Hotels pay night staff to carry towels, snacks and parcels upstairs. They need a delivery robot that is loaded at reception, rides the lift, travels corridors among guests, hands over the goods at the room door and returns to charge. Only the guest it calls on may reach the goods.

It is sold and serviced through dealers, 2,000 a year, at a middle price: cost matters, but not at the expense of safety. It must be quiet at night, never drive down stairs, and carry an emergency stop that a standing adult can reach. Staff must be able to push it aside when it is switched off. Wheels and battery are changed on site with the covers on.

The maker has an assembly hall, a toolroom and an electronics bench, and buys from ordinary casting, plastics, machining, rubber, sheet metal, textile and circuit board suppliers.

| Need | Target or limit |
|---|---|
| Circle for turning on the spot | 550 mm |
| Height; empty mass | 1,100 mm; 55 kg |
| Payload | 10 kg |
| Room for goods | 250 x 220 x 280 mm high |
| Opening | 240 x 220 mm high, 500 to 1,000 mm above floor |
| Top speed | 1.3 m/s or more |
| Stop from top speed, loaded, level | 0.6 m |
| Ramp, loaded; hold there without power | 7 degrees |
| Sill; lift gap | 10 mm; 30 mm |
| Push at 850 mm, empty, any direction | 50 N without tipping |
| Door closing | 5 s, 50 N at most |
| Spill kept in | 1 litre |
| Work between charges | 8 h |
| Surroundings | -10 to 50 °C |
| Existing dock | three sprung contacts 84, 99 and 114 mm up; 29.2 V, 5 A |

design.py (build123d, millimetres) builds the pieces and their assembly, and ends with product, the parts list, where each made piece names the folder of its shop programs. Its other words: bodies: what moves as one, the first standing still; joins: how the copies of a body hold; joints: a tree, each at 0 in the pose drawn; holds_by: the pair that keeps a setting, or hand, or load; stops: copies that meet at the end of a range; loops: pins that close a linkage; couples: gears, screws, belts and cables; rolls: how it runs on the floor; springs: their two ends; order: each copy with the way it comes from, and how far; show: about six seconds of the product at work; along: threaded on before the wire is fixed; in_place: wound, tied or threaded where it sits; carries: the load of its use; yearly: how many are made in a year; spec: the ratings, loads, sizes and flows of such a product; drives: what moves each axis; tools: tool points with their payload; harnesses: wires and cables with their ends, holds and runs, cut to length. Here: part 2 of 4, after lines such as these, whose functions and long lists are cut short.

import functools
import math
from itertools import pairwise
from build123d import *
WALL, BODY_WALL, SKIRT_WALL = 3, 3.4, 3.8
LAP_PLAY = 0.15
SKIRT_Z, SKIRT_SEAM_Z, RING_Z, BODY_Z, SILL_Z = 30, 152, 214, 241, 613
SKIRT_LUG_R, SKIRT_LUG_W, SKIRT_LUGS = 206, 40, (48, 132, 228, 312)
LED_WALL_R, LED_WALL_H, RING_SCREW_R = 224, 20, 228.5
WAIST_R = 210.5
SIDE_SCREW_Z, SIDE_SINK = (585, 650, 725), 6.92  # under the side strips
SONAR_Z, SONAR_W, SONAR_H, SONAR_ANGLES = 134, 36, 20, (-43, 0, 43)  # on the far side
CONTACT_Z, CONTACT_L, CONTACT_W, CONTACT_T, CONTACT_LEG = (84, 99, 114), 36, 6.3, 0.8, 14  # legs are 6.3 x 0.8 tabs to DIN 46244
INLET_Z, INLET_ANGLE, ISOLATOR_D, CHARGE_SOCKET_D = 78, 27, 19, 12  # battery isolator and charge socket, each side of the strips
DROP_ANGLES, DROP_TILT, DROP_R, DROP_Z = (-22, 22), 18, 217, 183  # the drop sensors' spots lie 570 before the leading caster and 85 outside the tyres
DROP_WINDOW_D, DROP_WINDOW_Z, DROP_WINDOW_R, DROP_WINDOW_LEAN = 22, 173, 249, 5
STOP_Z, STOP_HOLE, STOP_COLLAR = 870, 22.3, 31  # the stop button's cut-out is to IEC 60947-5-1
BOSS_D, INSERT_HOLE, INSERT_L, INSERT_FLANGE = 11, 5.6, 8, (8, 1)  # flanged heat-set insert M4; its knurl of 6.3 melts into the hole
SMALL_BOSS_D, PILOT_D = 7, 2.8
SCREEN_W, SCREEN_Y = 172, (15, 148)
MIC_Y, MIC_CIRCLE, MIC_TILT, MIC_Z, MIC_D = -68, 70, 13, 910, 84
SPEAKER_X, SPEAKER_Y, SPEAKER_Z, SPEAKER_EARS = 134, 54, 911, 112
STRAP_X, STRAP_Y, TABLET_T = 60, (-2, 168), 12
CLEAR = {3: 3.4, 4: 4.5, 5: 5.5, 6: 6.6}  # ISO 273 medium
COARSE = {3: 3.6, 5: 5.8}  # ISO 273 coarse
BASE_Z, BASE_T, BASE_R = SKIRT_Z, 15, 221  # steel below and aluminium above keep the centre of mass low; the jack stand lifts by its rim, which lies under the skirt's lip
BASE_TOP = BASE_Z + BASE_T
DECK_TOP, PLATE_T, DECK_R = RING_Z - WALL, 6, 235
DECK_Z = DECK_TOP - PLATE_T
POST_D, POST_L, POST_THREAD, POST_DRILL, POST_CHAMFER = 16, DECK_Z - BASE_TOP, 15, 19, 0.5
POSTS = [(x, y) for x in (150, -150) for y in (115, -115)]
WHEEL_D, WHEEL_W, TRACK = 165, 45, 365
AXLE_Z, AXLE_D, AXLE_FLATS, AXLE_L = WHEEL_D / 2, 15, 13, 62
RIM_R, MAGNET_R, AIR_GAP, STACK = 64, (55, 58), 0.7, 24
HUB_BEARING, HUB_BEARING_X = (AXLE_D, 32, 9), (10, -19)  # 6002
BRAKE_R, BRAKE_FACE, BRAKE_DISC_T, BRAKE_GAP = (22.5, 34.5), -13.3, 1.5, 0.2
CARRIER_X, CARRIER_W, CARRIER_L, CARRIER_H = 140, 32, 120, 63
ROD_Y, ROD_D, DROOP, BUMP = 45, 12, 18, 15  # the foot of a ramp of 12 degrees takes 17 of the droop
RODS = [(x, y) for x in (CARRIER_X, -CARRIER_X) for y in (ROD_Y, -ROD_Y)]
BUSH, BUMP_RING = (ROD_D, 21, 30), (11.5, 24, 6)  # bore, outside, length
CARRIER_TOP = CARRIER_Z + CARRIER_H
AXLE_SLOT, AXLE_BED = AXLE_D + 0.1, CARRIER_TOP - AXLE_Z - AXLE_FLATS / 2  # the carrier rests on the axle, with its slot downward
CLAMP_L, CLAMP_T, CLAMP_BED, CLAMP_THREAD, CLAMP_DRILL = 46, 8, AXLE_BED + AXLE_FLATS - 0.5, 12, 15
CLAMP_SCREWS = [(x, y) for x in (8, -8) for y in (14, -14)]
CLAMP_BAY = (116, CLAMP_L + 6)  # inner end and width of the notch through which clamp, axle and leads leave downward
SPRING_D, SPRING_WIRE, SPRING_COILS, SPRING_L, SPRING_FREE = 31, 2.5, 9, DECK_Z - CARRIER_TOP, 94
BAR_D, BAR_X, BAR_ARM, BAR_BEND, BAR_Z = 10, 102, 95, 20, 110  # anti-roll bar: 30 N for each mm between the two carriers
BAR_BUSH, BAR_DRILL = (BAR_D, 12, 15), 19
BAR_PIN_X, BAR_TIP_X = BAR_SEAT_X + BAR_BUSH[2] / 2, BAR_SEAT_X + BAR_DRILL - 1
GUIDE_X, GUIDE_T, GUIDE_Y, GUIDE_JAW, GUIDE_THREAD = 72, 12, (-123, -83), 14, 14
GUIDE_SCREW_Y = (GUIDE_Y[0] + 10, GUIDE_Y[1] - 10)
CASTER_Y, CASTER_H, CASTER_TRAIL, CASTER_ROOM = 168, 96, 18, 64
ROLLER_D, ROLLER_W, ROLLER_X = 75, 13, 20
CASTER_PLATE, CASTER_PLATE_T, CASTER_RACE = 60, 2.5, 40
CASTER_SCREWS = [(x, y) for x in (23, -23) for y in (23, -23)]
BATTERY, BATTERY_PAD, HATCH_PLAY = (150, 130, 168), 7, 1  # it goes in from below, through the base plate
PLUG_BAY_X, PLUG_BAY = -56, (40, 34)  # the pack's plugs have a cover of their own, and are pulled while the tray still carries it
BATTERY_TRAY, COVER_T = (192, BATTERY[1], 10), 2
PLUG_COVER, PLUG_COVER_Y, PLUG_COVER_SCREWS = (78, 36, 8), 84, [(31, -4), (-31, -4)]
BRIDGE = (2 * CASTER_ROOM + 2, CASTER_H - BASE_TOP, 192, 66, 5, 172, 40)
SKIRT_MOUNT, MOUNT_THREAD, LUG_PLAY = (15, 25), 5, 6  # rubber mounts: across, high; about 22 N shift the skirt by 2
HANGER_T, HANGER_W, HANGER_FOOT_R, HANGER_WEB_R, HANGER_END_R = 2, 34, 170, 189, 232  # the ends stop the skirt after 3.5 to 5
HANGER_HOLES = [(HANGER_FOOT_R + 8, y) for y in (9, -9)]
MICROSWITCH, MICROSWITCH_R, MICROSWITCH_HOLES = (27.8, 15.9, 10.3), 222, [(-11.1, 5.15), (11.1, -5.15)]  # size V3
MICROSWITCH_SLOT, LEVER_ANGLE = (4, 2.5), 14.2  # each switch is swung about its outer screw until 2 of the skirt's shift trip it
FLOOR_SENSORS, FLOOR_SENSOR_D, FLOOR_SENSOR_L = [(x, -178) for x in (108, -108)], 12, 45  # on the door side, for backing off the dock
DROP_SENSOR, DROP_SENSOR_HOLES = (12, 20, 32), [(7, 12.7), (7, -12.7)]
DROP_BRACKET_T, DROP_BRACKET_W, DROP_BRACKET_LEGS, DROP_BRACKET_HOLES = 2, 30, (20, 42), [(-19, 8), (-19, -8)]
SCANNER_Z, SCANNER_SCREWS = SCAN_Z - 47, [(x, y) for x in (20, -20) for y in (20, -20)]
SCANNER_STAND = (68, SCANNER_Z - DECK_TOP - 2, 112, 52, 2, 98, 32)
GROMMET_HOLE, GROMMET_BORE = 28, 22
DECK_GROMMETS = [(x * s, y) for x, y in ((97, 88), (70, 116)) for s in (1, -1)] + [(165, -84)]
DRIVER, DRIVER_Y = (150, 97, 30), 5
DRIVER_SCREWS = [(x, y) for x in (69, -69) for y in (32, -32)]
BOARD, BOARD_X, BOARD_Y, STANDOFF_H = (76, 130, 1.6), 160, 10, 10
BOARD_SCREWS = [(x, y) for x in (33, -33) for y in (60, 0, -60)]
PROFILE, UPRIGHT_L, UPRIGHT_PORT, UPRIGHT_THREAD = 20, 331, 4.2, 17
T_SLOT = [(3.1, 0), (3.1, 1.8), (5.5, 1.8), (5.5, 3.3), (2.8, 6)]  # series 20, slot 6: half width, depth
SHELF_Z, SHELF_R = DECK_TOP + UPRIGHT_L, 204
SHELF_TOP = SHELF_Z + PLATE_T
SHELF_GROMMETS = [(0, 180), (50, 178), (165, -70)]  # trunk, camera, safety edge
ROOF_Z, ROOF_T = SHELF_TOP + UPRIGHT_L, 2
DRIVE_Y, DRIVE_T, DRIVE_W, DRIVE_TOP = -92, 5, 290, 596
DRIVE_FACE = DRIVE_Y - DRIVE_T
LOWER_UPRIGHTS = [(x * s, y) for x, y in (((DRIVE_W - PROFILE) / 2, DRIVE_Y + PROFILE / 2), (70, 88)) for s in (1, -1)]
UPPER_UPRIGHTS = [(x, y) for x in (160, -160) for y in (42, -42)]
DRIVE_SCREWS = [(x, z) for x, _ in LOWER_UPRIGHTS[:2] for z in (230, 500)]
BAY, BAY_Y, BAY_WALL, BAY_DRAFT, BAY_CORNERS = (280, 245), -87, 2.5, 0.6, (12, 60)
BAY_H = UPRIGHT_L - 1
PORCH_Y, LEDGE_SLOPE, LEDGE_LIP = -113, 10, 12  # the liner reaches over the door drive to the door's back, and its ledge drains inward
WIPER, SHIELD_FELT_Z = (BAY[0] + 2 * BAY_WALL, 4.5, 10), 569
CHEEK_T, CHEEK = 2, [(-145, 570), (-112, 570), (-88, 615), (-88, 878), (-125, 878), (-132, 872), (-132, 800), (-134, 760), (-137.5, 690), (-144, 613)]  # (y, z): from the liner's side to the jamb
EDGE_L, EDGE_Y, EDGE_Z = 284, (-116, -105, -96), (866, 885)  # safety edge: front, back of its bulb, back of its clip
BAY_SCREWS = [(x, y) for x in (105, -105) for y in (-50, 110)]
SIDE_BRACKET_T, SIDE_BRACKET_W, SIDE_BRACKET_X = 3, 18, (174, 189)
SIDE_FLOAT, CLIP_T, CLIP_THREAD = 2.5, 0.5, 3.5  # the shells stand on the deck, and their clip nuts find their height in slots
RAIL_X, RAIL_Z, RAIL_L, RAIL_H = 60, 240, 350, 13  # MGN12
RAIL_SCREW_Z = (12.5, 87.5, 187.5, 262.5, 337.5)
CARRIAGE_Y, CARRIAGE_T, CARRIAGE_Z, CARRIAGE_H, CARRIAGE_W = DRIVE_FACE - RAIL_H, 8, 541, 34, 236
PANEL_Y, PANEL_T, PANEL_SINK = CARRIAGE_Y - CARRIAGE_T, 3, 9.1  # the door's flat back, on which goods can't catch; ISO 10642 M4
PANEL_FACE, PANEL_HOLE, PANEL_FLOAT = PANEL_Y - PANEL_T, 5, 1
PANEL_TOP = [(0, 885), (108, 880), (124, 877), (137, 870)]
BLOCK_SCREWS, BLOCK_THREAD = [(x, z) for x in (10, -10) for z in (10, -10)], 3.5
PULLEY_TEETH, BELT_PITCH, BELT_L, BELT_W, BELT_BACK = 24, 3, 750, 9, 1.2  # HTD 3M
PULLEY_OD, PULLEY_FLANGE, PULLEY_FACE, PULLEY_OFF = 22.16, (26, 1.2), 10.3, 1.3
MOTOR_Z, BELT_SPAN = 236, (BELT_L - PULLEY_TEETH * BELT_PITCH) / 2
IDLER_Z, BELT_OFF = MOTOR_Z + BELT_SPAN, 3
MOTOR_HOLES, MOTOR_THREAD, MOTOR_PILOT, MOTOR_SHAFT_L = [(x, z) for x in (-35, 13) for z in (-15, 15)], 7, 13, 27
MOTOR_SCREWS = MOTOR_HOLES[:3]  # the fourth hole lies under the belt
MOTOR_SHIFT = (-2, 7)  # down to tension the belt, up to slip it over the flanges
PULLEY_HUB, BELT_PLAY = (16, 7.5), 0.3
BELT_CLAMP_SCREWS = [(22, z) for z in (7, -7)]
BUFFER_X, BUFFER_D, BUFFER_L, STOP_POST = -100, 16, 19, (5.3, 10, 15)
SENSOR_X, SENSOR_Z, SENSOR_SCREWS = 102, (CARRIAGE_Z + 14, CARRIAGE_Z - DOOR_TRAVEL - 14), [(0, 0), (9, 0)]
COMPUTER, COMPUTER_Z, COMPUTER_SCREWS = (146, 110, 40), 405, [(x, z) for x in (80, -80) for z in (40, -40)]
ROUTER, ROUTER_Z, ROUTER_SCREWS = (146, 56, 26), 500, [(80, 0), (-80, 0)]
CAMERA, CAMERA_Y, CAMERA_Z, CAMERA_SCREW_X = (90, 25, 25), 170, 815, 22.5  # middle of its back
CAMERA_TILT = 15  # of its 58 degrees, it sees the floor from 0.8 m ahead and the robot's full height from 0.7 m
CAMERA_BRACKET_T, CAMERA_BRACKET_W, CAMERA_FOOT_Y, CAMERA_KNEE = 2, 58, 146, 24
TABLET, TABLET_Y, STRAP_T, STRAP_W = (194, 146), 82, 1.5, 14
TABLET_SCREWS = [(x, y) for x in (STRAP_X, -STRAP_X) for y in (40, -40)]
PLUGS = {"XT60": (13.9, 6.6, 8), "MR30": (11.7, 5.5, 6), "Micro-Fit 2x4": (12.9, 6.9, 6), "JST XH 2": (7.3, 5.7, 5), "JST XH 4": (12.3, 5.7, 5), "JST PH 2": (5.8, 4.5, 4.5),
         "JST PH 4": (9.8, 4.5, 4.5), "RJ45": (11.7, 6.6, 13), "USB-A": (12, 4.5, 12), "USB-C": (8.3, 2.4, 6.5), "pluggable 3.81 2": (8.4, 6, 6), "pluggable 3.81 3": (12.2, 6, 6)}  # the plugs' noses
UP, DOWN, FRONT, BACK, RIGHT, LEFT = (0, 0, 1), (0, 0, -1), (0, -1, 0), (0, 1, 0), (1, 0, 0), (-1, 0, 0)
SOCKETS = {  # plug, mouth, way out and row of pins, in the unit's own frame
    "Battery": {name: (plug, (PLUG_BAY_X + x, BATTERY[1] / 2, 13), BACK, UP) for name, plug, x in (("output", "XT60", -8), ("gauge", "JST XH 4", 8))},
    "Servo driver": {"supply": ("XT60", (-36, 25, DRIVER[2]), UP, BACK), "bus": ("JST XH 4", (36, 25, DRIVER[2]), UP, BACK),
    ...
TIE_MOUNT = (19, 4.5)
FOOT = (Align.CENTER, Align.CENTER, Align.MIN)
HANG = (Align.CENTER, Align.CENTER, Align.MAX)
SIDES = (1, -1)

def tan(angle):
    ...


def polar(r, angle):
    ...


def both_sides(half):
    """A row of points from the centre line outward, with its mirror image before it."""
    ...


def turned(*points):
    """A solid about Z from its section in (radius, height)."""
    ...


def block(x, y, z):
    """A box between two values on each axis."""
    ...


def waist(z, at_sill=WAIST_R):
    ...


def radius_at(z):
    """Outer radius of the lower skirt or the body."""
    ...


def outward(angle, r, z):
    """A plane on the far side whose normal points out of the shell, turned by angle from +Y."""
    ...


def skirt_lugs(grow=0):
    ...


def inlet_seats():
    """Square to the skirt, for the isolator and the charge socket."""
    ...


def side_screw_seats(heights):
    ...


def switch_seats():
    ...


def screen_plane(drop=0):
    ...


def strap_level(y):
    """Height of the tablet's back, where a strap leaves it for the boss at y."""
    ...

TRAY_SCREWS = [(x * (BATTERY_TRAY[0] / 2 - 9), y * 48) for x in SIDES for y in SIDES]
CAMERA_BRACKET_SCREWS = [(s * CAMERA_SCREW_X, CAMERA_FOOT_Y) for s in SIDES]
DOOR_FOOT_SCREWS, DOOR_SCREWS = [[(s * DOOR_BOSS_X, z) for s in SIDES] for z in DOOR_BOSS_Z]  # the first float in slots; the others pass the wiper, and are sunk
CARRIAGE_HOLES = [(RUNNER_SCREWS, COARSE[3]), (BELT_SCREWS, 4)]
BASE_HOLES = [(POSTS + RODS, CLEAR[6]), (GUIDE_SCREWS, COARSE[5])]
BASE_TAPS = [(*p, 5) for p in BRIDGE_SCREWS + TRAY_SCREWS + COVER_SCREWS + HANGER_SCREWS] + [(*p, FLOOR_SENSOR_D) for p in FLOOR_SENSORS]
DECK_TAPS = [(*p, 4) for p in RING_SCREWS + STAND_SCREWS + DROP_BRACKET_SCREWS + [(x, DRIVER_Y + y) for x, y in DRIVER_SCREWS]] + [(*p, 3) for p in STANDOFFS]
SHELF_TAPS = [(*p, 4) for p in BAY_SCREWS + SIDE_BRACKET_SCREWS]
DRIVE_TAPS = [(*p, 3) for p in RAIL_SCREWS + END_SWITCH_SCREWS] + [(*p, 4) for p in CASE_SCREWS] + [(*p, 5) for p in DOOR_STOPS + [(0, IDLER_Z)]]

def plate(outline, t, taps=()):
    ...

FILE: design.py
def base_outline():
    with BuildSketch() as outline:
        Circle(BASE_R)
        with PolarLocations((TRACK - WHEEL_W) / 2 - 3 + 50, 2):  # wheel bays
            RectangleRounded(100, WHEEL_D + 6, 8, mode=Mode.SUBTRACT)
        with PolarLocations(CLAMP_BAY[0] + 50, 2):
            RectangleRounded(100, CLAMP_BAY[1], 8, mode=Mode.SUBTRACT)
        with PolarLocations(CASTER_Y + CASTER_ROOM, 2, 90):  # room for the casters to swivel
            SlotOverall(4 * CASTER_ROOM, 2 * CASTER_ROOM, mode=Mode.SUBTRACT)
        RectangleRounded(BATTERY[0] + 2 * HATCH_PLAY, BATTERY[1] + 2 * HATCH_PLAY, 4, mode=Mode.SUBTRACT)  # battery hatch, with a bay for the plugs
        with Locations((PLUG_BAY_X, BATTERY[1] / 2 + HATCH_PLAY)):
            RectangleRounded(PLUG_BAY[0], 2 * PLUG_BAY[1], 10, mode=Mode.SUBTRACT)
        add(skirt_lugs(LUG_PLAY), mode=Mode.SUBTRACT)
        fillet([corner for corner in outline.vertices() if math.hypot(corner.X, corner.Y) > BASE_R - 0.1], 4)
    return outline.sketch


def make_base_plate():
    with BuildPart() as base:
        add(plate(base_outline(), BASE_T, BASE_TAPS))
        for places, d in BASE_HOLES:
            with Locations(*places):
                Hole(d / 2)
    return base.part


def cover_outline(size, screws):
    with BuildSketch() as outline:
        RectangleRounded(*size)
        with Locations(*screws):
            Circle(COARSE[5] / 2, mode=Mode.SUBTRACT)
    return outline.sketch


def make_battery_tray():
    return plate(cover_outline(BATTERY_TRAY, TRAY_SCREWS), COVER_T)


def make_plug_cover():
    return plate(cover_outline(PLUG_COVER, PLUG_COVER_SCREWS), COVER_T)


def drop_window_outline():
    with BuildSketch() as outline:
        Circle(DROP_WINDOW_D / 2 - LAP_PLAY)
    return outline.sketch


def make_drop_window():
    return plate(drop_window_outline(), WALL)


def cheek_outline():
    with BuildSketch() as outline:
        Polygon(*[(y, z - SHELF_TOP) for y, z in CHEEK], align=None)
        fillet(outline.vertices(), 2)
    return outline.sketch


def make_door_cheek():
    return plate(cheek_outline(), CHEEK_T)


def deck_outline():
    with BuildSketch() as outline:
        Circle(DECK_R)
        for places, d in ((POSTS + RODS, CLEAR[6]), (LOWER_UPRIGHTS, CLEAR[5]), (DECK_GROMMETS, GROMMET_HOLE)):
            with Locations(*places):
                Circle(d / 2, mode=Mode.SUBTRACT)
    return outline.sketch


def make_deck():
    return plate(deck_outline(), PLATE_T, DECK_TAPS)


def shelf_outline():
    with BuildSketch() as outline:
        Circle(SHELF_R)
        split(bisect_by=Plane.XZ.offset(-DRIVE_Y - 1), keep=Keep.BOTTOM)
        with Locations((0, 5)):
            RectangleRounded(150, 110, 20, mode=Mode.SUBTRACT)
        for places, d in ((LOWER_UPRIGHTS + UPPER_UPRIGHTS, CLEAR[5]), (SHELF_GROMMETS, GROMMET_HOLE)):
            with Locations(*places):
                Circle(d / 2, mode=Mode.SUBTRACT)
    return outline.sketch


SHELF_SINK = 11.3  # ISO 10642 M5, under the liner


def make_shelf():
    with BuildPart() as shelf:
        add(plate(shelf_outline(), PLATE_T, SHELF_TAPS))
        with Locations(*[(x, y, PLATE_T) for x, y in LOWER_UPRIGHTS]):
            CounterSinkHole(CLEAR[5] / 2, SHELF_SINK / 2, counter_sink_angle=90)
    return shelf.part


def bay_outline(grow):
    with BuildSketch() as outline:
        with Locations((0, BAY_Y + BAY[1] / 2)):
            Rectangle(BAY[0] + 2 * grow, BAY[1] + 2 * grow)
        fillet(outline.vertices().group_by(Axis.Y)[-1], BAY_CORNERS[1] + grow)
        fillet(outline.vertices().group_by(Axis.Y)[0], BAY_CORNERS[0] + grow)
    return outline.sketch


def top_plate_outline():
    x, y = UPPER_UPRIGHTS[0]
    with BuildSketch() as outline:
        add(bay_outline(6))
        RectangleRounded(2 * x + PROFILE, 2 * y + PROFILE, 5)
        RectangleRounded(BAY[0] + 12, -2 * PORCH_Y, 3)
        for places, d in ((UPPER_UPRIGHTS, CLEAR[5]), (CAMERA_BRACKET_SCREWS, CLEAR[3])):
            with Locations(*places):
                Circle(d / 2, mode=Mode.SUBTRACT)
    return outline.sketch


def make_top_plate():
    return plate(top_plate_outline(), ROOF_T)


def drive_plate_outline():
    with BuildSketch() as outline:
        with Locations((0, (DECK_TOP + DRIVE_TOP) / 2)):
            RectangleRounded(DRIVE_W, DRIVE_TOP - DECK_TOP, 5)
        with Locations((-106, 400), (106, 400)):
            RectangleRounded(30, 210, 10, mode=Mode.SUBTRACT)
        with Locations((0, MOTOR_Z + sum(MOTOR_SHIFT) / 2)):
            shift = MOTOR_SHIFT[1] - MOTOR_SHIFT[0]
            SlotCenterToCenter(shift, MOTOR_PILOT + 0.4, rotation=90, mode=Mode.SUBTRACT)
            with Locations(*MOTOR_SCREWS):
                SlotCenterToCenter(shift, CLEAR[4], rotation=90, mode=Mode.SUBTRACT)
        with Locations(*DRIVE_SCREWS):
            Circle(CLEAR[4] / 2 + 0.25, mode=Mode.SUBTRACT)
    return outline.sketch


def make_drive_plate():
    return plate(drive_plate_outline(), DRIVE_T, DRIVE_TAPS)


def door_carrier_outline():
    with BuildSketch() as outline:
        with Locations((0, CARRIAGE_Z)):
            RectangleRounded(CARRIAGE_W, CARRIAGE_H, 4)
    return outline.sketch


def make_door_carrier():
    with BuildPart() as carrier:
        add(plate(door_carrier_outline(), CARRIAGE_T))
        for places, d in CARRIAGE_HOLES:
            with Locations(*places):
                Hole(d / 2)
    return carrier.part


def door_back_outline():
    top, foot = both_sides(PANEL_TOP), CARRIAGE_Z - CARRIAGE_H / 2
    with BuildSketch() as outline:
        with BuildLine():
            for k in (0, 2, 4):
                ThreePointArc(*top[k:k + 3])
            Polyline(top[-1], (top[-1][0], foot), (top[0][0], foot), top[0])
        make_face()
        for places, d in (*CARRIAGE_HOLES, (DOOR_SCREWS, PANEL_HOLE)):
            with Locations(*places):
                Circle(d / 2, mode=Mode.SUBTRACT)
        with Locations(*DOOR_FOOT_SCREWS):
            SlotCenterToCenter(PANEL_FLOAT, PANEL_HOLE, rotation=90, mode=Mode.SUBTRACT)
    return outline.sketch


def make_door_back():
    with BuildPart() as back:
        add(plate(door_back_outline(), PANEL_T))
        with Locations(*[Location(p, (180, 0, 0)) for p in DOOR_SCREWS]):
            CounterSinkHole(PANEL_HOLE / 2, PANEL_SINK / 2, counter_sink_angle=90)
    return back.part


def bar_guide_outline():
    """As seen from the side, in (y, z): the anti-roll bar turns in its open slot, and shifts along it as the arms swing."""
    slot = BAR_D + 0.3
    with BuildSketch() as outline:
        with Locations((GUIDE_Y[0], BASE_TOP)):
            Rectangle(GUIDE_Y[1] - GUIDE_Y[0], BAR_Z + BAR_D / 2 + GUIDE_JAW - BASE_TOP, align=Align.MIN)
        fillet(outline.vertices().group_by(Axis.Y)[-1], 6)
        with Locations((GUIDE_Y[1], BAR_Z)):
            SlotCenterToCenter(2 * (GUIDE_Y[1] + BAR_ARM + 1.5), slot, mode=Mode.SUBTRACT)
    return outline.sketch


def make_bar_guide():
    with BuildPart() as guide:
        add(plate(bar_guide_outline(), GUIDE_T))
        with Locations(*[Plane((y, BASE_TOP, GUIDE_T / 2), z_dir=BACK) for y in GUIDE_SCREW_Y]):
            Cylinder(2.5, GUIDE_THREAD, align=FOOT, mode=Mode.SUBTRACT)
            Cylinder(2.1, GUIDE_THREAD + 3, align=FOOT, mode=Mode.SUBTRACT)
    return guide.part


PAD, PAD_T = (BATTERY[0] - 12, 80, 5), 10  # the battery squeezes it by 30% against the deck
GASKET, GASKET_T = ((*TABLET, 6), (SCREEN_W + 4, SCREEN_Y[1] - SCREEN_Y[0] + 4, 2)), 1.5  # squeezed to 1


def make_battery_pad():
    return plate(RectangleRounded(*PAD), PAD_T)


def make_screen_gasket():
    with BuildSketch() as outline:
        RectangleRounded(*GASKET[0])
        RectangleRounded(*GASKET[1], mode=Mode.SUBTRACT)
    return plate(outline.sketch, GASKET_T)


# ---------------------------------------------------------------- folded strips
# each is (middle line in x and z, sheet, width, holes as (leg, distance from the leg's start, y, diameter, and a slot's travel))
def folded(path, t, width, holes):
    """A strip bent to an inside radius of one thickness."""
    corners = [Vector(x, 0, z) for x, z in path]
    with BuildPart() as strip:
        with BuildLine():
            FilletPolyline(*corners, radius=1.5 * t)
        with BuildSketch(Plane(corners[0], x_dir=(0, 1, 0), z_dir=corners[1] - corners[0])):
            Rectangle(width, t)
        sweep()
        for leg, along, y, d, *travel in holes:
            way = (corners[leg + 1] - corners[leg]).normalized()
            with BuildSketch(Plane(corners[leg] + way * along + Vector(0, y, 0), x_dir=way, z_dir=way.cross(Vector(0, 1, 0)))):
                SlotCenterToCenter(*travel, d) if travel else Circle(d / 2)
            extrude(amount=t, both=True, mode=Mode.SUBTRACT)
    return strip.part


def hat(sizes, foot_hole, top_holes=(), top_hole=0):
    clear, height, over, depth, t, across, along = sizes
    x, low, high, edge = (clear + t) / 2, t / 2, height + t / 2, (over - across) / 2
    feet = [(leg, at, s * along / 2, foot_hole) for leg, at in ((0, edge), (4, across / 2 - x)) for s in SIDES]
    return [(-over / 2, low), (-x, low), (-x, high), (x, high), (x, low), (over / 2, low)], t, depth, feet + [(2, x + u, v, top_hole) for u, v in top_holes]


BRIDGE_FOLD = hat(BRIDGE, CLEAR[5] + 1, CASTER_SCREWS, CLEAR[6])
STAND_FOLD = hat(SCANNER_STAND, CLEAR[4] + 1, SCANNER_SCREWS, CLEAR[3])
CONTACT_FOLD = ([(s * (CONTACT_L - CONTACT_T) / 2, z) for s, z in ((-1, -CONTACT_LEG), (-1, CONTACT_T / 2), (1, CONTACT_T / 2), (1, -CONTACT_LEG))], CONTACT_T, CONTACT_W, [])


def skirt_hanger_fold():
    """x is the radius: a foot on the base plate, and a raised leg over the rubber mount, with a tapped hole and a slot for a bumper switch."""
    low, high = HANGER_T / 2, SKIRT_Z + WALL + SKIRT_MOUNT[1] + HANGER_T / 2 - BASE_TOP
    holes = [(0, r - HANGER_FOOT_R, y, COARSE[5]) for r, y in HANGER_HOLES] + [(2, SKIRT_LUG_R - HANGER_WEB_R, 0, CLEAR[4])]
    holes += [(2, MICROSWITCH_R + y - HANGER_WEB_R, -x, *size) for (x, y), size in zip(MICROSWITCH_HOLES, ((3,), MICROSWITCH_SLOT))]
    return [(HANGER_FOOT_R, low), (HANGER_WEB_R, low), (HANGER_WEB_R, high), (HANGER_END_R, high)], HANGER_T, HANGER_W, holes


def drop_sensor_seat():
    """On its bracket, whose origin is on the deck's underside, with y outward."""
    return Location((0, 0, DROP_Z - DECK_Z), (-DROP_TILT, 0, 0))


def drop_sensor_taps():
    return [(drop_sensor_seat() * Pos(-DROP_SENSOR[0] / 2, y, z)).position for y, z in DROP_SENSOR_HOLES]


def drop_bracket_fold():
    (foot, leg), x, z = DROP_BRACKET_LEGS, -(DROP_SENSOR[0] + DROP_BRACKET_T) / 2, -DROP_BRACKET_T / 2
    holes = [(0, u - x + foot, y, CLEAR[4]) for u, y in DROP_BRACKET_HOLES] + [(1, z - p.Z, p.Y, 3) for p in drop_sensor_taps()]
    return [(x - foot, z), (x, z), (x, z - leg)], DROP_BRACKET_T, DROP_BRACKET_W, holes


def camera_plane():
    return Plane((0, CAMERA_Y, CAMERA_Z), x_dir=RIGHT, z_dir=(0, *polar(1, -CAMERA_TILT)))


def camera_bracket_fold():
    """In (y, z): a tapped foot on the top plate, down behind the liner, and a tilted seat."""
    seat, top = camera_plane().offset(-CAMERA_BRACKET_T / 2), ROOF_Z + ROOF_T + CAMERA_BRACKET_T / 2
    knee, tip = [tuple(seat.from_local_coords((0, down)))[1:] for down in (-CAMERA_KNEE, 7)]
    holes = [hole for s in SIDES for hole in ((0, 8, s * CAMERA_SCREW_X, 3), (2, CAMERA_KNEE, s * CAMERA_SCREW_X, CLEAR[3]))]
    return [(CAMERA_FOOT_Y - 8, top), (knee[0], top), knee, tip], CAMERA_BRACKET_T, CAMERA_BRACKET_W, holes


def clip_seat(z):
    """Where a clip nut's face meets the inside of the shell."""
    return math.sqrt((waist(z) - BODY_WALL) ** 2 - (SIDE_BRACKET_W / 2 + CLIP_T) ** 2)


def side_bracket_fold():
    def inside(z):
        return clip_seat(z) - CLIP_T - SIDE_BRACKET_T / 2, z - SHELF_TOP
    knee, start = SHELF_TOP + SIDE_BRACKET_T / 2, SIDE_BRACKET_X[0] - 7
    holes = [(0, x - start, 0, CLEAR[4] + 0.5) for x in SIDE_BRACKET_X] + [(1, z - knee, 0, CLEAR[4], 2 * SIDE_FLOAT) for z in SIDE_SCREW_Z]
    return [(start, SIDE_BRACKET_T / 2), inside(knee), inside(SIDE_SCREW_Z[-1] + 12)], SIDE_BRACKET_T, SIDE_BRACKET_W, holes


def tablet_strap_fold():
    (near, far), (low, high) = STRAP_Y, [strap_level(y) - STRAP_T / 2 for y in STRAP_Y]
    knee = screen_plane().to_local_coords(Vector(0, near + 12, low)).Y
    holes = [(0, 6, 0, CLEAR[4]), (2, 12, 0, CLEAR[4])] + [(1, TABLET_Y + y - knee, 0, 4) for _, y in TABLET_SCREWS[:2]]
    return [(near - 6, low), (near + 12, low), (far - 12, high), (far + 6, high)], STRAP_T, STRAP_W, holes


def make_caster_bridge():
    return folded(*BRIDGE_FOLD)


def make_skirt_hanger():
    return folded(*skirt_hanger_fold())


def make_drop_bracket():
    return folded(*drop_bracket_fold())


def make_scanner_stand():
    return folded(*STAND_FOLD)


def make_camera_bracket():
    return folded(*camera_bracket_fold())


def make_side_bracket():
    return folded(*side_bracket_fold())


def make_tablet_strap():
    return folded(*tablet_strap_fold())


def make_charging_strip():
    return folded(*CONTACT_FOLD)


# ---------------------------------------------------------------- machined, extruded and moulded inner pieces
def pillar(d):
    """A post of the chassis, tapped M6 at both ends."""
    r, c = d / 2, POST_CHAMFER
    bore = [(0, POST_DRILL + 1.5), (2.5, POST_DRILL), (2.5, POST_THREAD), (3, POST_THREAD), (3, c), (3 + c, 0)]
    return turned(*bore, (r - c, 0), (r, c), (r, POST_L - c), (r - c, POST_L), *[(x, POST_L - z) for x, z in bore[::-1]])


def make_post():
    return pillar(POST_D)


def make_guide_rod():
    return pillar(ROD_D)


def make_wheel_carrier():
    with BuildPart() as carrier:
        Box(CARRIER_W, CARRIER_L, CARRIER_H, align=FOOT)
        for width, floor in ((CLAMP_L + 2, CLAMP_BED), (AXLE_SLOT, AXLE_BED)):
            with Locations((0, 0, floor)):
                Box(CARRIER_W, width, CARRIER_H, align=FOOT, mode=Mode.SUBTRACT)
        with Locations(*[(0, s * ROD_Y, CARRIER_H) for s in SIDES]):
            Hole(BUSH[1] / 2)
        chamfer(carrier.edges().filter_by(GeomType.CIRCLE), POST_CHAMFER)
        with Locations(*[(x, y, CLAMP_BED) for x, y in CLAMP_SCREWS]):
            Cylinder(2.5, CLAMP_THREAD, align=HANG, mode=Mode.SUBTRACT)
            Cylinder(2.1, CLAMP_DRILL, align=HANG, mode=Mode.SUBTRACT)
        with Locations(Plane((-CARRIER_W / 2, 0, CARRIER_TOP - BAR_Z), z_dir=RIGHT)):  # seat of the anti-roll bar's bush
            seat = BAR_BUSH[1] / 2
            add(turned((0, 0), (seat + POST_CHAMFER, 0), (seat, POST_CHAMFER), (seat, BAR_DRILL - 1), (seat - 0.1, BAR_DRILL - 1), (seat - 0.1, BAR_DRILL), (0, BAR_DRILL + 3.5)), mode=Mode.SUBTRACT)
    return carrier.part


def make_anti_roll_bar():
    half = [(BAR_TIP_X, 0), (BAR_X, 0), (BAR_X, -BAR_ARM)]
    with BuildPart() as bar:
        with BuildLine():
            FilletPolyline(*half, *[(-x, y) for x, y in half[::-1]], radius=BAR_BEND)
        with BuildSketch(Plane.YZ.offset(BAR_TIP_X)):
            Circle(BAR_D / 2)
        sweep()
        chamfer(bar.faces().filter_by(Plane.YZ).edges(), POST_CHAMFER)
    return bar.part


def axle_clamp_outline():
    with BuildSketch() as outline:
        RectangleRounded(CARRIER_W, CLAMP_L, 3)
        with Locations(*CLAMP_SCREWS):
            Circle(COARSE[5] / 2, mode=Mode.SUBTRACT)
    return outline.sketch


def make_axle_clamp():
    return plate(axle_clamp_outline(), CLAMP_T)


def profile_outline():
    half = PROFILE / 2
    side = [(1 - half, -half), *[(-x, d - half) for x, d in T_SLOT], *[(x, d - half) for x, d in T_SLOT[::-1]], (half - 1, -half)]
    return [p for c, s in ((1, 0), (0, 1), (-1, 0), (0, -1)) for p in [(c * x - s * y, s * x + c * y) for x, y in side]]


def make_upright():
    with BuildPart() as upright:
        with BuildSketch():
            Polygon(*profile_outline(), align=None)
            Circle(UPRIGHT_PORT / 2, mode=Mode.SUBTRACT)
        extrude(amount=UPRIGHT_L)
        with Locations((0, 0, 0), (0, 0, UPRIGHT_L)):
            Cylinder(2.5, 2 * UPRIGHT_THREAD, mode=Mode.SUBTRACT)
    return upright.part


def bay_tub(inset=0):
    with BuildPart() as tub:
        extrude(Plane.XY.offset(inset) * bay_outline(BAY_WALL - inset), amount=BAY_H - inset)
        draft(tub.faces().filter_by(Plane.XY, reverse=True), Plane.XY, -BAY_DRAFT)
        fillet(tub.edges().group_by(Axis.Z)[0], 8 - inset)
    return tub.part


def porch(inset=0):
    """The liner's mouth, as wide as the bay: its outside with a lip under the ledge, or its open hollow."""
    def ledge(y):
        return y, SILL_Z - SHELF_TOP - (y - PORCH_Y) * tan(LEDGE_SLOPE) - BAY_WALL + inset

    def front(z, back=0):
        return PORCH_Y - z * tan(BAY_DRAFT) + back, z
    rear, lip = BAY_Y + BAY_CORNERS[0] + 5, SILL_Z - SHELF_TOP - LEDGE_LIP
    nose = [(PORCH_Y - 10, BAY_H), ledge(PORCH_Y - 10)] if inset else [front(BAY_H), front(lip), front(lip, BAY_WALL - 0.5), ledge(PORCH_Y + BAY_WALL - 0.7)]
    half = BAY[0] / 2 + BAY_WALL - inset
    wide = half + (BAY_H - inset) * tan(BAY_DRAFT)
    with BuildPart() as mouth:
        with BuildSketch(Plane.YZ):
            Polygon(*nose, ledge(rear), (rear, BAY_H), align=None)
        extrude(amount=BAY[0], both=True)
        with BuildSketch(Plane.XZ):
            Polygon((-half, inset), (half, inset), (wide, BAY_H), (-wide, BAY_H), align=None)
        extrude(amount=BAY[0], mode=Mode.INTERSECT)
    return mouth.part

def make_liner():
    with BuildPart() as liner:
        add([bay_tub(), porch()])
        add([bay_tub(BAY_WALL), porch(BAY_WALL)], mode=Mode.SUBTRACT)
        with Locations(*BAY_SCREWS):
            Cylinder(CLEAR[5] / 2, 3 * BAY_WALL, mode=Mode.SUBTRACT)
    return liner.part


def make_belt_clamp():
    """Its toothed slot is pushed over the belt's run; z = 0 is the drive plate's face."""
    run = PULLEY_OD / 2
    with BuildPart() as clamp:
        with BuildSketch(Plane.XY.offset(BELT_OFF)):
            with Locations((17, 0)):
                RectangleRounded(24, 27, 2)
        extrude(amount=RAIL_H - BELT_OFF)
        with BuildSketch(Plane.XY.offset(BELT_OFF)):
            with Locations((run, 0)):
                Rectangle(BELT_BACK + BELT_PLAY, 30, align=(Align.MIN, Align.CENTER))
            with Locations((run - 0.3, 0)):
                with GridLocations(0, BELT_PITCH, 1, 8):
                    Circle(1)
        extrude(amount=BELT_W, mode=Mode.SUBTRACT)
        with Locations(*[(x, y, RAIL_H) for x, y in BELT_CLAMP_SCREWS]):
            Hole(PILOT_D / 2)
    return clamp.part


def bare_board():
    with BuildPart() as board:
        Box(*BOARD, align=FOOT)
        with Locations(*BOARD_SCREWS):
            Hole(1.6)
    return board.part


def make_power_board():
    return bare_board()


def make_control_board():
    return bare_board()


def tube(bore, outside, length, start=0):
    return turned((bore / 2, start), (outside / 2, start), (outside / 2, start + length), (bore / 2, start + length))


def make_suspension_spring():
    return tube(SPRING_D - 2 * SPRING_WIRE, SPRING_D, SPRING_L)


# ---------------------------------------------------------------- bought units
# hub motor: axis z, outward, origin in the middle of the tyre
def make_hub_stator():
    bore = MAGNET_R[0] - AIR_GAP
    with BuildPart() as stator:
        with BuildSketch():
            Circle(bore)
            Circle(34, mode=Mode.SUBTRACT)
            with PolarLocations(bore, 27):
                Rectangle(8, 3, mode=Mode.SUBTRACT)
        extrude(amount=STACK / 2, both=True)
        add(tube(76, 100, STACK + 7, -STACK / 2 - 3.5))  # end windings
        Cylinder(35, 4)
        Cylinder(9.5, 2 * HUB_BEARING_X[0])
        with Locations((0, 0, -AXLE_L)):
            Cylinder(AXLE_D / 2, AXLE_L + HUB_BEARING_X[0] + HUB_BEARING[2] - 0.5, align=FOOT)
            with GridLocations(0, AXLE_FLATS + 4, 1, 2):
                Box(AXLE_D, 4, AXLE_L - TRACK / 2 + CARRIER_X + CARRIER_W / 2, align=FOOT, mode=Mode.SUBTRACT)
    return stator.part


def hub_end(rim):
    """Section of an end shield, from its bearing seat out to the rim."""
    seat, start, end, face = HUB_BEARING[1] / 2, HUB_BEARING_X[0], HUB_BEARING_X[0] + HUB_BEARING[2], WHEEL_W / 2 - 0.5
    return [(seat - 2, end + 0.5), (seat - 2, end), (seat, end), (seat, start), (seat + 4, start), (seat + 6, face - 4), *rim, (RIM_R, face)]


def make_hub_rotor():
    face = WHEEL_W / 2 - 0.5
    return turned((0, face - 2.5), *hub_end([(MAGNET_R[1], face - 4), (MAGNET_R[1], 4 - face), (RIM_R, 4 - face)]), (0, face))


def make_hub_cover():
    face = WHEEL_W / 2 - 0.5
    return turned(*[(r, -z) for r, z in [(8, face - 2.5), *hub_end([(RIM_R, face - 4)]), (8, face)]])


def make_hub_magnets():
    with BuildPart() as magnets:
        add(tube(2 * MAGNET_R[0], 2 * MAGNET_R[1], STACK, -STACK / 2))
        with PolarLocations(MAGNET_R[0], 30):
            Box(4, 1, STACK, mode=Mode.SUBTRACT)
    return magnets.part


def make_hub_encoder():
    return tube(19, 56, 4, 2)


def make_hub_brake():
    """Coil, springs, armature and counter plate, on the stator's web: 320 N on both faces of the disc, at a radius of 30 and a friction of 0.4 at rest, 0.32 slipping."""
    (inner, outer), far = BRAKE_R, BRAKE_FACE - BRAKE_DISC_T - 2 * BRAKE_GAP
    return turned((9.5, -2), (33, -2), (33, -12.3), (outer + 2.5, -12.3), (outer + 2.5, far - 2), (inner + 2.5, far - 2), (inner + 2.5, far), (outer + 0.5, far),
                  (outer + 0.5, BRAKE_FACE), (inner, BRAKE_FACE), (inner, -9), (9.5, -9))


def make_hub_brake_disc():
    (inner, outer), face, cover = BRAKE_R, BRAKE_FACE - BRAKE_GAP, 4.5 - WHEEL_W / 2
    return turned((inner, face), (outer, face), (outer, face - BRAKE_DISC_T), (inner + 2, face - BRAKE_DISC_T), (inner + 2, cover), (inner, cover))


def make_hub_bearing():
    return tube(*HUB_BEARING)


def make_tyre():
    with BuildPart() as tyre:
        add(tube(2 * RIM_R, WHEEL_D, WHEEL_W, -WHEEL_W / 2))
        fillet(tyre.edges().filter_by(GeomType.CIRCLE).sort_by(SortBy.RADIUS)[-2:], 9)
        add([tube(WHEEL_D - 4, WHEEL_D + 2, 2, z - 1) for z in (-8, 8)], mode=Mode.SUBTRACT)
    return tyre.part


# caster: origin on the floor under its swivel, the rollers trail toward -Y
def make_caster_mount():
    with BuildPart() as mount:
        with BuildSketch(Plane.XY.offset(CASTER_H)):
            RectangleRounded(CASTER_PLATE, CASTER_PLATE, 4)
            with Locations(*CASTER_SCREWS):
                Circle(CLEAR[6] / 2, mode=Mode.SUBTRACT)
        extrude(amount=-CASTER_PLATE_T)
        with Locations((0, 0, CASTER_H)):
            Cylinder(CASTER_RACE / 2, 14, align=HANG)  # ball race
            Cylinder(5, 32, align=HANG)
    return mount.part


def make_caster_fork():
    top = CASTER_H - 14.1
    with BuildPart() as fork:
        with BuildSketch(Plane.YZ):
            Polygon((-CASTER_TRAIL - 9, ROLLER_D / 2), (-CASTER_TRAIL + 6, ROLLER_D / 2 - 7), (12, top - 18), (12, top), (-13, top), align=None)
            with Locations((-CASTER_TRAIL, ROLLER_D / 2)):
                Circle(10)
        extrude(amount=ROLLER_X - ROLLER_W / 2 - 0.3, both=True)
        with Locations((0, -CASTER_TRAIL, ROLLER_D / 2)):
            Cylinder(4, 2 * ROLLER_X + ROLLER_W - 2, rotation=(0, 90, 0))
        with Locations((0, 0, top)):
            Cylinder(CASTER_RACE / 2, 4, align=HANG)
            Cylinder(5.05, 18.2, align=HANG, mode=Mode.SUBTRACT)
    return fork.part


def make_caster_roller():
    with BuildPart() as roller:
        Cylinder(ROLLER_D / 2, ROLLER_W)
        fillet(roller.edges().filter_by(GeomType.CIRCLE), 4)
        Hole(4.05)
    return roller.part


def socket_plane(at, out, across):
    return Plane(at, x_dir=across, z_dir=out)


def sockets(unit):
    def pocket(width, height, depth):
        return block((-width / 2 - 0.2, width / 2 + 0.2), (-height / 2 - 0.2, height / 2 + 0.2), (-depth - 0.2, 0))
    return [socket_plane(*seat) * pocket(*PLUGS[plug]) for plug, *seat in SOCKETS[unit].values()]


def make_battery():
    with BuildPart() as battery:
        Box(*BATTERY, align=FOOT)
        fillet(battery.edges(), 4)
        add(sockets("Battery"), mode=Mode.SUBTRACT)
    return battery.part


def case(size, screws, ear, fins=0, name=None):
    """A boxed unit on z = 0, with a screwed ear at each end."""
    with BuildPart() as unit:
        with BuildSketch():
            RectangleRounded(2 * screws[0][0] + 12, size[1], 3)
            with Locations(*screws):
                Circle(CLEAR[4] / 2, mode=Mode.SUBTRACT)
        extrude(amount=ear)
        Box(min(size[0], 2 * screws[0][0] - 14), size[1], size[2], align=FOOT)
        if fins:
            with Locations((0, 0, size[2])):
                with GridLocations(7, 0, fins, 1):
                    Box(4, size[1] / 2, 10, mode=Mode.SUBTRACT)
        if name:
            add(sockets(name), mode=Mode.SUBTRACT)
    return unit.part


def make_motor_driver():
    return case(DRIVER, DRIVER_SCREWS, 4, 7, "Servo driver")


def make_computer():
    return case(COMPUTER, COMPUTER_SCREWS, 4, 19, "Computer")


def make_router():
    return case(ROUTER, ROUTER_SCREWS, 4, name="Router")


def make_speaker():
    with BuildPart() as speaker:
        add(case((90, 28, 14), [(s * SPEAKER_EARS / 2, 0) for s in SIDES], 2))
        with BuildSketch():
            SlotOverall(64, 22)
        extrude(amount=3, taper=50, mode=Mode.SUBTRACT)
    return speaker.part


def make_laser_scanner():
    with BuildPart() as scanner:
        with BuildSketch():
            RectangleRounded(50, 50, 4)
        extrude(amount=35)
        Cone(24, 20, 70, align=FOOT)
        with Locations(*SCANNER_SCREWS):
            Cylinder(1.5, 6, align=FOOT, mode=Mode.SUBTRACT)
    return scanner.part


def make_depth_camera():
    with BuildPart() as camera:
        with BuildSketch():
            SlotOverall(*CAMERA[:2])
        extrude(amount=CAMERA[2])
        with Locations(*[(x, 0, CAMERA[2]) for x in (-32, -17, 11, 32)]):
            Cylinder(4.5, 2, mode=Mode.SUBTRACT)
        with GridLocations(2 * CAMERA_SCREW_X, 0, 2, 1):
            Cylinder(1.5, 4, align=FOOT, mode=Mode.SUBTRACT)
        add(sockets("Depth camera"), mode=Mode.SUBTRACT)
    return camera.part


def make_ultrasonic_sensor():
    with BuildPart() as sensor:
        with BuildSketch(Plane.XY.offset(-1)):
            SlotOverall(SONAR_W - 0.3, SONAR_H - 0.3)
        extrude(amount=-5)
        with Locations((0, 0, -5.5)):
            Box(SONAR_W + 6, SONAR_H + 3, 11, align=HANG)
        with Locations((-8, 0, -1), (8, 0, -1)):
            Cylinder(6, 1, mode=Mode.SUBTRACT)
        add(sockets("Ultrasonic sensor"), mode=Mode.SUBTRACT)
    return sensor.part


def make_floor_sensor():
    return turned((0, 0.5), (4.5, 0.5), (4.5, 0), (FLOOR_SENSOR_D / 2, 0), (FLOOR_SENSOR_D / 2, FLOOR_SENSOR_L - 8), (4, FLOOR_SENSOR_L), (0, FLOOR_SENSOR_L))


def make_drop_sensor():
    """It looks along +Y."""
    with BuildPart() as sensor:
        Box(*DROP_SENSOR)
        fillet(sensor.edges().filter_by(Axis.X), 1)
        with Locations((0, DROP_SENSOR[1] / 2, 0)):
            Box(8, 1, 16, mode=Mode.SUBTRACT)
        with Locations(*[Plane((0, y, z), z_dir=RIGHT) for y, z in DROP_SENSOR_HOLES]):
            Cylinder(CLEAR[3] / 2, DROP_SENSOR[0], mode=Mode.SUBTRACT)
    return sensor.part


ISOLATOR_L, ISOLATOR_TABS, TAB_L = 20, (5, -5), 10


def make_battery_isolator():
    r = ISOLATOR_D / 2
    with BuildPart() as isolator:
        add(turned((0, -ISOLATOR_L), (r - 1, -ISOLATOR_L), (r - 1, -14), (r, -14), (r, 0), (r + 2, 0), (r + 1.5, 2.5), (r - 1, 2.5), (r - 1, 0.5), (0, 0.5)))
        with Locations(Location((0, 0, 0), (10, 0, 0))):  # the rocker lies within its collar
            Cylinder(r - 1.5, 3.4)
        with Locations(*[(x, 0, -ISOLATOR_L) for x in ISOLATOR_TABS]):
            Box(CONTACT_T, CONTACT_W, TAB_L, align=HANG)
    return isolator.part


CHARGE_SOCKET_L = 18


def make_charge_socket():
    """For a barrel plug 5.5 x 2.5 to IEC 60130-10."""
    r = CHARGE_SOCKET_D / 2
    return turned((0, -CHARGE_SOCKET_L), (r - 1, -CHARGE_SOCKET_L), (r - 1, -12), (r, -12), (r, 0), (r + 1.5, 0), (r + 1, 2), (2.85, 2), (2.85, -8), (1.25, -8), (1.25, 0), (0, 0))


def make_skirt_mount():
    r, high = SKIRT_MOUNT[0] / 2, SKIRT_MOUNT[1]
    end = [(0, MOUNT_THREAD), (2, MOUNT_THREAD), (2, 0), (r, 0)]
    return turned(*end, *[(x, high - z) for x, z in end[::-1]])


def make_bumper_switch():
    with BuildPart() as switch:
        Box(*MICROSWITCH, align=FOOT)
        fillet(switch.edges().filter_by(Axis.Z), 1)
        with Locations(*MICROSWITCH_HOLES):
            Hole(1.55)
    return switch.part


def make_bumper_switch_lever():
    with BuildPart() as lever:
        with Locations(Location((-11.5, MICROSWITCH[1] / 2, MICROSWITCH[2] / 2), (0, 0, LEVER_ANGLE))):
            Box(26, 0.4, 4.4, align=(Align.MIN, Align.MIN, Align.CENTER))
    return lever.part


def make_safety_edge():
    """Clipped over the top plate's front edge: a hand that the door lifts meets its bulb 24 below the brow."""
    (front, bulb, back), (low, high) = EDGE_Y, EDGE_Z
    with BuildPart() as edge:
        with BuildSketch(Plane.YZ) as section:
            Polygon((front, low), (bulb, low), (bulb, ROOF_Z), (PORCH_Y, ROOF_Z), (PORCH_Y, ROOF_Z + ROOF_T), (back, ROOF_Z + ROOF_T), (back, high), (front, high), align=None)
            fillet(section.vertices().group_by(Axis.Y)[0], 5)
        extrude(amount=EDGE_L / 2, both=True)
    return edge.part


def make_door_wiper():
    with BuildPart() as wiper:
        Box(*WIPER, align=(Align.CENTER, Align.MAX, Align.MAX))
    return wiper.part


def make_light_strip():
    (r0, z0), (r1, z1) = [(LED_WALL_R + 0.05 - h * tan(1), RING_Z + h) for h in (8, 18)]
    return turned((r0, z0), (r0 + 2, z0), (r1 + 2, z1), (r1, z1))


# door drive: z = 0 is the face of the drive plate that the unit sits on, y is up
def make_door_rail():
    with BuildPart() as rail:
        add(block((-6, 6), (0, RAIL_L), (0, 8)))
        add([block(sorted((5 * s, 7 * s)), (0, RAIL_L), (4.5, 6.5)) for s in SIDES], mode=Mode.SUBTRACT)
        with Locations(*[(0, y + RAIL_SCREW_Z[0], 8) for y in range(0, RAIL_L, 25)]):
            CounterBoreHole(1.75, 3, 4.5)
    return rail.part


def make_rail_block():
    with BuildPart() as runner:
        add(block((-13.5, 13.5), (-22.7, 22.7), (3, RAIL_H)))
        add(block((-6.05, 6.05), (-23, 23), (0, 8.05)), mode=Mode.SUBTRACT)
        add([block(sorted((5.05 * s, 7 * s)), (-22.7, 22.7), (4.55, 6.45)) for s in SIDES])
        with Locations(*[(x, y, RAIL_H) for x, y in BLOCK_SCREWS]):
            Hole(1.5, BLOCK_THREAD)
    return runner.part


def make_door_motor():
    with BuildPart() as motor:
        with BuildSketch():
            with Locations((-11, 0)):
                RectangleRounded(58, 40, 3)
        extrude(amount=-33)
        with Locations((-72, 0, -16.5)):  # motor and encoder
            Cylinder(15.75, 64, rotation=(0, 90, 0))
        Cylinder(MOTOR_PILOT / 2, 1, align=FOOT)
        Cylinder(4.05, 60, mode=Mode.SUBTRACT)
        with Locations(*MOTOR_HOLES):
            Cylinder(2, MOTOR_THREAD, align=HANG, mode=Mode.SUBTRACT)
    return motor.part


def make_door_motor_shaft():
    with BuildPart() as shaft:
        add(turned((0, -29.8), (4, -29.8), (4, MOTOR_SHAFT_L - 0.5), (3.5, MOTOR_SHAFT_L), (0, MOTOR_SHAFT_L)))
        add(block((-5, -3), (-4, 4), (MOTOR_SHAFT_L - 12, MOTOR_SHAFT_L + 1)), mode=Mode.SUBTRACT)
    return shaft.part


PULLEY_L = PULLEY_FACE + 2 * PULLEY_FLANGE[1]
IDLER_L = PULLEY_OFF + PULLEY_L + 1
SET_SCREW_AT = PULLEY_OFF + PULLEY_L + PULLEY_HUB[1] / 2  # the hub stands clear of plate, rails and belt
SET_SCREWS = [(Vector(LEFT), 7), (Vector(BACK), 8)]  # way out, and the radius of the top: one on the flat, one on the round


def pulley(bore, hub=None):
    with BuildPart() as wheel:
        with BuildSketch(Plane.XY.offset(PULLEY_OFF)):
            Circle(PULLEY_OD / 2)
            with PolarLocations(PULLEY_OD / 2 - 0.3, PULLEY_TEETH):
                Circle(0.95, mode=Mode.SUBTRACT)
        extrude(amount=PULLEY_L)
        with Locations((0, 0, PULLEY_OFF), (0, 0, PULLEY_OFF + PULLEY_L - PULLEY_FLANGE[1])):
            Cylinder(PULLEY_FLANGE[0] / 2, PULLEY_FLANGE[1], align=FOOT)
        if hub:
            with Locations((0, 0, SET_SCREW_AT)):
                Cylinder(hub[0] / 2, hub[1])
            with Locations(*[Plane((0, 0, SET_SCREW_AT), z_dir=way) for way, _ in SET_SCREWS]):
                Cylinder(2, hub[0], align=FOOT, mode=Mode.SUBTRACT)
        Hole(bore / 2)
    return wheel.part


def make_drive_pulley():
    return pulley(8, PULLEY_HUB)


def make_idler_pulley():
    return pulley(9.1)


def make_idler_sleeve():
    return tube(5.1, 9, IDLER_L)


def make_door_belt():
    with BuildPart() as belt:
        with BuildSketch(Plane.XY.offset(BELT_OFF)):
            with Locations((0, BELT_SPAN / 2)):
                SlotCenterToCenter(BELT_SPAN, PULLEY_OD + 2 * BELT_BACK, rotation=90)
                SlotCenterToCenter(BELT_SPAN, PULLEY_OD, rotation=90, mode=Mode.SUBTRACT)  # teeth
        extrude(amount=BELT_W)
    return belt.part


def make_door_buffer():
    return tube(STOP_POST[1] - 0.5, BUFFER_D, BUFFER_L)


def make_end_switch():
    with BuildPart() as switch:
        Box(30, 18, 10, align=FOOT)
        with Locations(*[(x, y, 10) for x, y in SENSOR_SCREWS]):
            CounterBoreHole(CLEAR[3] / 2, 3.1, 7)
    return switch.part


# head
def make_tablet():
    with BuildPart() as tablet:
        with BuildSketch(Plane.XY.offset(-1)):
            RectangleRounded(*TABLET, 6)
        extrude(amount=1 - TABLET_T)
        with Locations(*[(x, y, -TABLET_T) for x, y in TABLET_SCREWS]):
            Cylinder(1.5, 6, align=FOOT, mode=Mode.SUBTRACT)
        add(sockets("Tablet"), mode=Mode.SUBTRACT)
    return tablet.part


def make_tablet_glass():
    with BuildPart() as glass:
        with BuildSketch():
            RectangleRounded(*TABLET, 6)
        extrude(amount=-1)
    return glass.part


def make_microphone_array():
    with BuildPart() as array:
        Cylinder(MIC_D / 2, 6, align=HANG)
        with Locations((0, 0), *[polar(MIC_CIRCLE / 2, 30 + 60 * k) for k in range(6)]):
            Cylinder(2, 1.5, align=FOOT)
    return array.part


def make_stop_button_body():
    with BuildPart() as body:
        add(turned((0, -14), (11, -14), (11, 0), (14.75, 0), (14.75, 7), (9.1, 7), (9.1, 1), (0, 1)))
        with Locations((0, 0, -14)):
            Box(15, 15, 10, align=HANG)
    return body.part


def make_stop_button_head():
    with BuildPart() as head:
        add(turned((0, 5), (9, 5), (9, 12), (15, 12), (15, 24), (0, 24)))
        fillet(head.edges().filter_by(GeomType.CIRCLE).sort_by(Axis.Z)[-1], 6)
    return head.part


def make_push_switch():
    return turned((0, -22), (8, -22), (8, -14), (9.5, -14), (9.5, 0), (11, 0), (10, 2), (7.5, 2), (7.5, 1.4), (0, 1.4))


def panel_nut(thread, outside):
    return tube(thread, outside, 5, -5)


def make_grommet():
    r, hole = GROMMET_BORE / 2, GROMMET_HOLE / 2
    lip, barb = hole + 1.5, hole + 0.7
    return turned((r, -2), (hole - 0.5, -2), (barb, 0), (hole, 0), (hole, PLATE_T), (lip, PLATE_T), (lip, PLATE_T + 2), (r, PLATE_T + 2))


def make_tie_mount():
    side, high = TIE_MOUNT
    with BuildPart() as mount:
        Box(side, side, 1.5, align=FOOT)
        Box(9, 6, high, align=FOOT)
        with Locations((0, 0, 1.5)):
            Box(4.5, 6, 1.7, align=FOOT, mode=Mode.SUBTRACT)
    return mount.part


def make_slot_nut():
    with BuildPart() as nut:
        with BuildSketch(Plane.XZ):
            half = [(2.9, 0.5), (2.9, 1.8), (5, 1.8), (5, 3.3), (2.9, 5.4)]
            Polygon(*half, *[(-x, z) for x, z in half[::-1]], align=None)
        extrude(amount=5, both=True)
        Hole(2)
    return nut.part


def hexagon_nut(thread, across, high, collar=0):
    with BuildPart() as nut:
        with BuildSketch():
            RegularPolygon(across / 2, 6, major_radius=False)
        extrude(amount=high)
        Cylinder(across / 2 - 0.3, high + collar, align=FOOT)
        Hole(thread / 2)
    return nut.part


def make_flange_nut():
    with BuildPart() as nut:
        add([hexagon_nut(3, 5.5, 4), tube(3, 8, 1)])
    return nut.part


def make_clip_nut():
    """Its face is z = 0, and it is pushed over the bracket's edge from +X."""
    edge, far = SIDE_BRACKET_W / 2, -CLIP_T - SIDE_BRACKET_T
    with BuildPart() as clip:
        add(block((-5, edge + CLIP_T), (-5.5, 5.5), (far - CLIP_T, 0)))
        add(block((-6, edge), (-6, 6), (far, -CLIP_T)), mode=Mode.SUBTRACT)
        with Locations((0, 0, far)):
            Cylinder(2.2, CLIP_THREAD, align=HANG)
        Hole(1.5)
        Cylinder(CLEAR[4] / 2, 2 * CLIP_T, mode=Mode.SUBTRACT)
    return clip.part


def make_insert():
    (across, high), r = INSERT_FLANGE, INSERT_HOLE / 2
    return turned((2, 0), (across / 2, 0), (across / 2, high), (r, high), (r, INSERT_L), (2, INSERT_L))


def make_standoff():
    with BuildPart() as standoff:
        with BuildSketch():
            RegularPolygon(2.75, 6, major_radius=False)
        extrude(amount=STANDOFF_H)
        Cylinder(1.5, PLATE_T, align=HANG)
        with Locations((0, 0, STANDOFF_H)):
            Hole(1.5, 6)
    return standoff.part


SCREW_HEADS = {"ISO7380": {3: (5.7, 1.65, 2), 4: (7.6, 2.2, 2.5), 5: (9.5, 2.75, 3), 6: (10.5, 3.3, 4)}, "ISO4762": {3: (5.5, 3, 2.5)},
               "ISO10642": {3: (6.72, 1.86, 2), 4: (8.96, 2.48, 2.5), 5: (11.2, 3.1, 3)}, "ISO4026": {4: (4, 0, 2)}, "TAPPING": {3.5: (6.6, 2.6, 2)}}  # across, high, key


@functools.cache
def screw(name):
    kind, size = name.split()
    d, length = map(float, size.lstrip("M").split("x"))
    across, high, key = SCREW_HEADS[kind][d]
    r, rim = d / 2, across / 2
    head = {"ISO10642": [(r, -high), (rim, 0)], "ISO4762": [(r, 0), (rim, 0), (rim, high)], "ISO4026": [(r, 0)]}.get(
        kind, [(r, 0), (rim, 0), (rim, 0.2 * high), (0.8 * rim, 0.65 * high), (0.5 * rim, high)])
    top = head[-1][1]
    with BuildPart() as part:
        add(turned((0, -length), (0.8 * r, -length), (r, 0.2 * r - length), *head, (0, top)))
        with BuildSketch(Plane.XY.offset(top)):
            RegularPolygon(key / 2, 6, major_radius=False)
        extrude(amount=-0.35 * d, mode=Mode.SUBTRACT)
    return part.part


# ---------------------------------------------------------------- places
def level(points, z, way=UP):
    return [Location(Plane((x, y, z), x_dir=RIGHT, z_dir=way)) for x, y in points]


def facing(points, y, way=FRONT):
    """Places on an upright face, given as (x, z)."""
    return [Location(Plane((x, y, z), x_dir=RIGHT, z_dir=way)) for x, z in points]


def nut_seat(angle, outside):
    return Location(outward(angle, math.sqrt((waist(STOP_Z) - BODY_WALL) ** 2 - (outside / 2) ** 2), STOP_Z))


def inlet_nut_seat(seat, outside):
    """The ring's rim meets the hollow inside of the skirt."""
    return seat * Pos(0, 0, -SKIRT_WALL - outside ** 2 / (8 * radius_at(INLET_Z)) + 0.04)


HUBS = [Location(Plane((s * TRACK / 2, 0, AXLE_Z), x_dir=(0, s, 0), z_dir=(s, 0, 0))) for s in SIDES]
CARRIERS = [(s * CARRIER_X, 0) for s in SIDES]
CASTERS = [(0, s * CASTER_Y) for s in SIDES]
ROLLERS = [(s * ROLLER_X, y - CASTER_TRAIL, ROLLER_D / 2) for _, y in CASTERS for s in SIDES]
FLANKS = [Rot(0, 0, 0), Rot(0, 0, 180)]
AT_MOTOR, AT_IDLER = facing([(0, MOTOR_Z), (0, IDLER_Z)], DRIVE_FACE)
AT_GEARBOX = AT_MOTOR * Pos(0, 0, -DRIVE_T)
GEARBOX_SCREWS = [(x, MOTOR_Z + z) for x, z in MOTOR_SCREWS]
CASTER_BOLTS = [(x, y + v) for _, y in CASTERS for x, v in CASTER_SCREWS]
AT_TABLET = Location(screen_plane(WALL + 1)) * Pos(0, TABLET_Y)
AT_STOP, (AT_POWER, AT_RELEASE) = Location(outward(0, waist(STOP_Z) - 0.8, STOP_Z)), switch_seats()
HANGER_TOP = SKIRT_Z + WALL + SKIRT_MOUNT[1] + HANGER_T
BUMPER_SWITCHES = [Location((*polar(MICROSWITCH_R, a), HANGER_TOP), (0, 0, a - 90)) for a in SKIRT_LUGS]
DROP_BRACKETS = [Rot(0, 0, a) * Pos(0, DROP_R, DECK_Z) for a in DROP_ANGLES]
DROP_SENSORS = [bracket * drop_sensor_seat() for bracket in DROP_BRACKETS]
AT_ISOLATOR, AT_CHARGE_SOCKET = inlet_seats()
CHEEKS = [Location((s * (BAY[0] / 2 + BAY_WALL), 0, SHELF_TOP), (0, s * BAY_DRAFT, 0)) * Location(Plane.YZ.offset(min(s, 0) * CHEEK_T)) for s in SIDES]
CLIP_NUTS = [seat * Pos(0, 0, clip_seat(SILL_Z) - WAIST_R) for seat in side_screw_seats(SIDE_SCREW_Z)]
AT_WIPER = Location((0, PORCH_Y, SHELF_TOP), (BAY_DRAFT, 0, 0)) * Pos(0, 0, SILL_Z - SHELF_TOP)
SONARS = [Location(outward(a, radius_at(SONAR_Z), SONAR_Z)) for a in SONAR_ANGLES]
AT_DRIVER, AT_CAMERA = Pos(0, DRIVER_Y, DECK_TOP), Location(camera_plane())
AT_COMPUTER, AT_ROUTER = facing([(0, COMPUTER_Z), (0, ROUTER_Z)], DRIVE_Y, BACK)
LINER_BACK = Plane((0, BAY_Y + BAY[1] + BAY_WALL, SHELF_TOP), x_dir=(0, tan(BAY_DRAFT), 1), z_dir=(0, 1, -tan(BAY_DRAFT)))
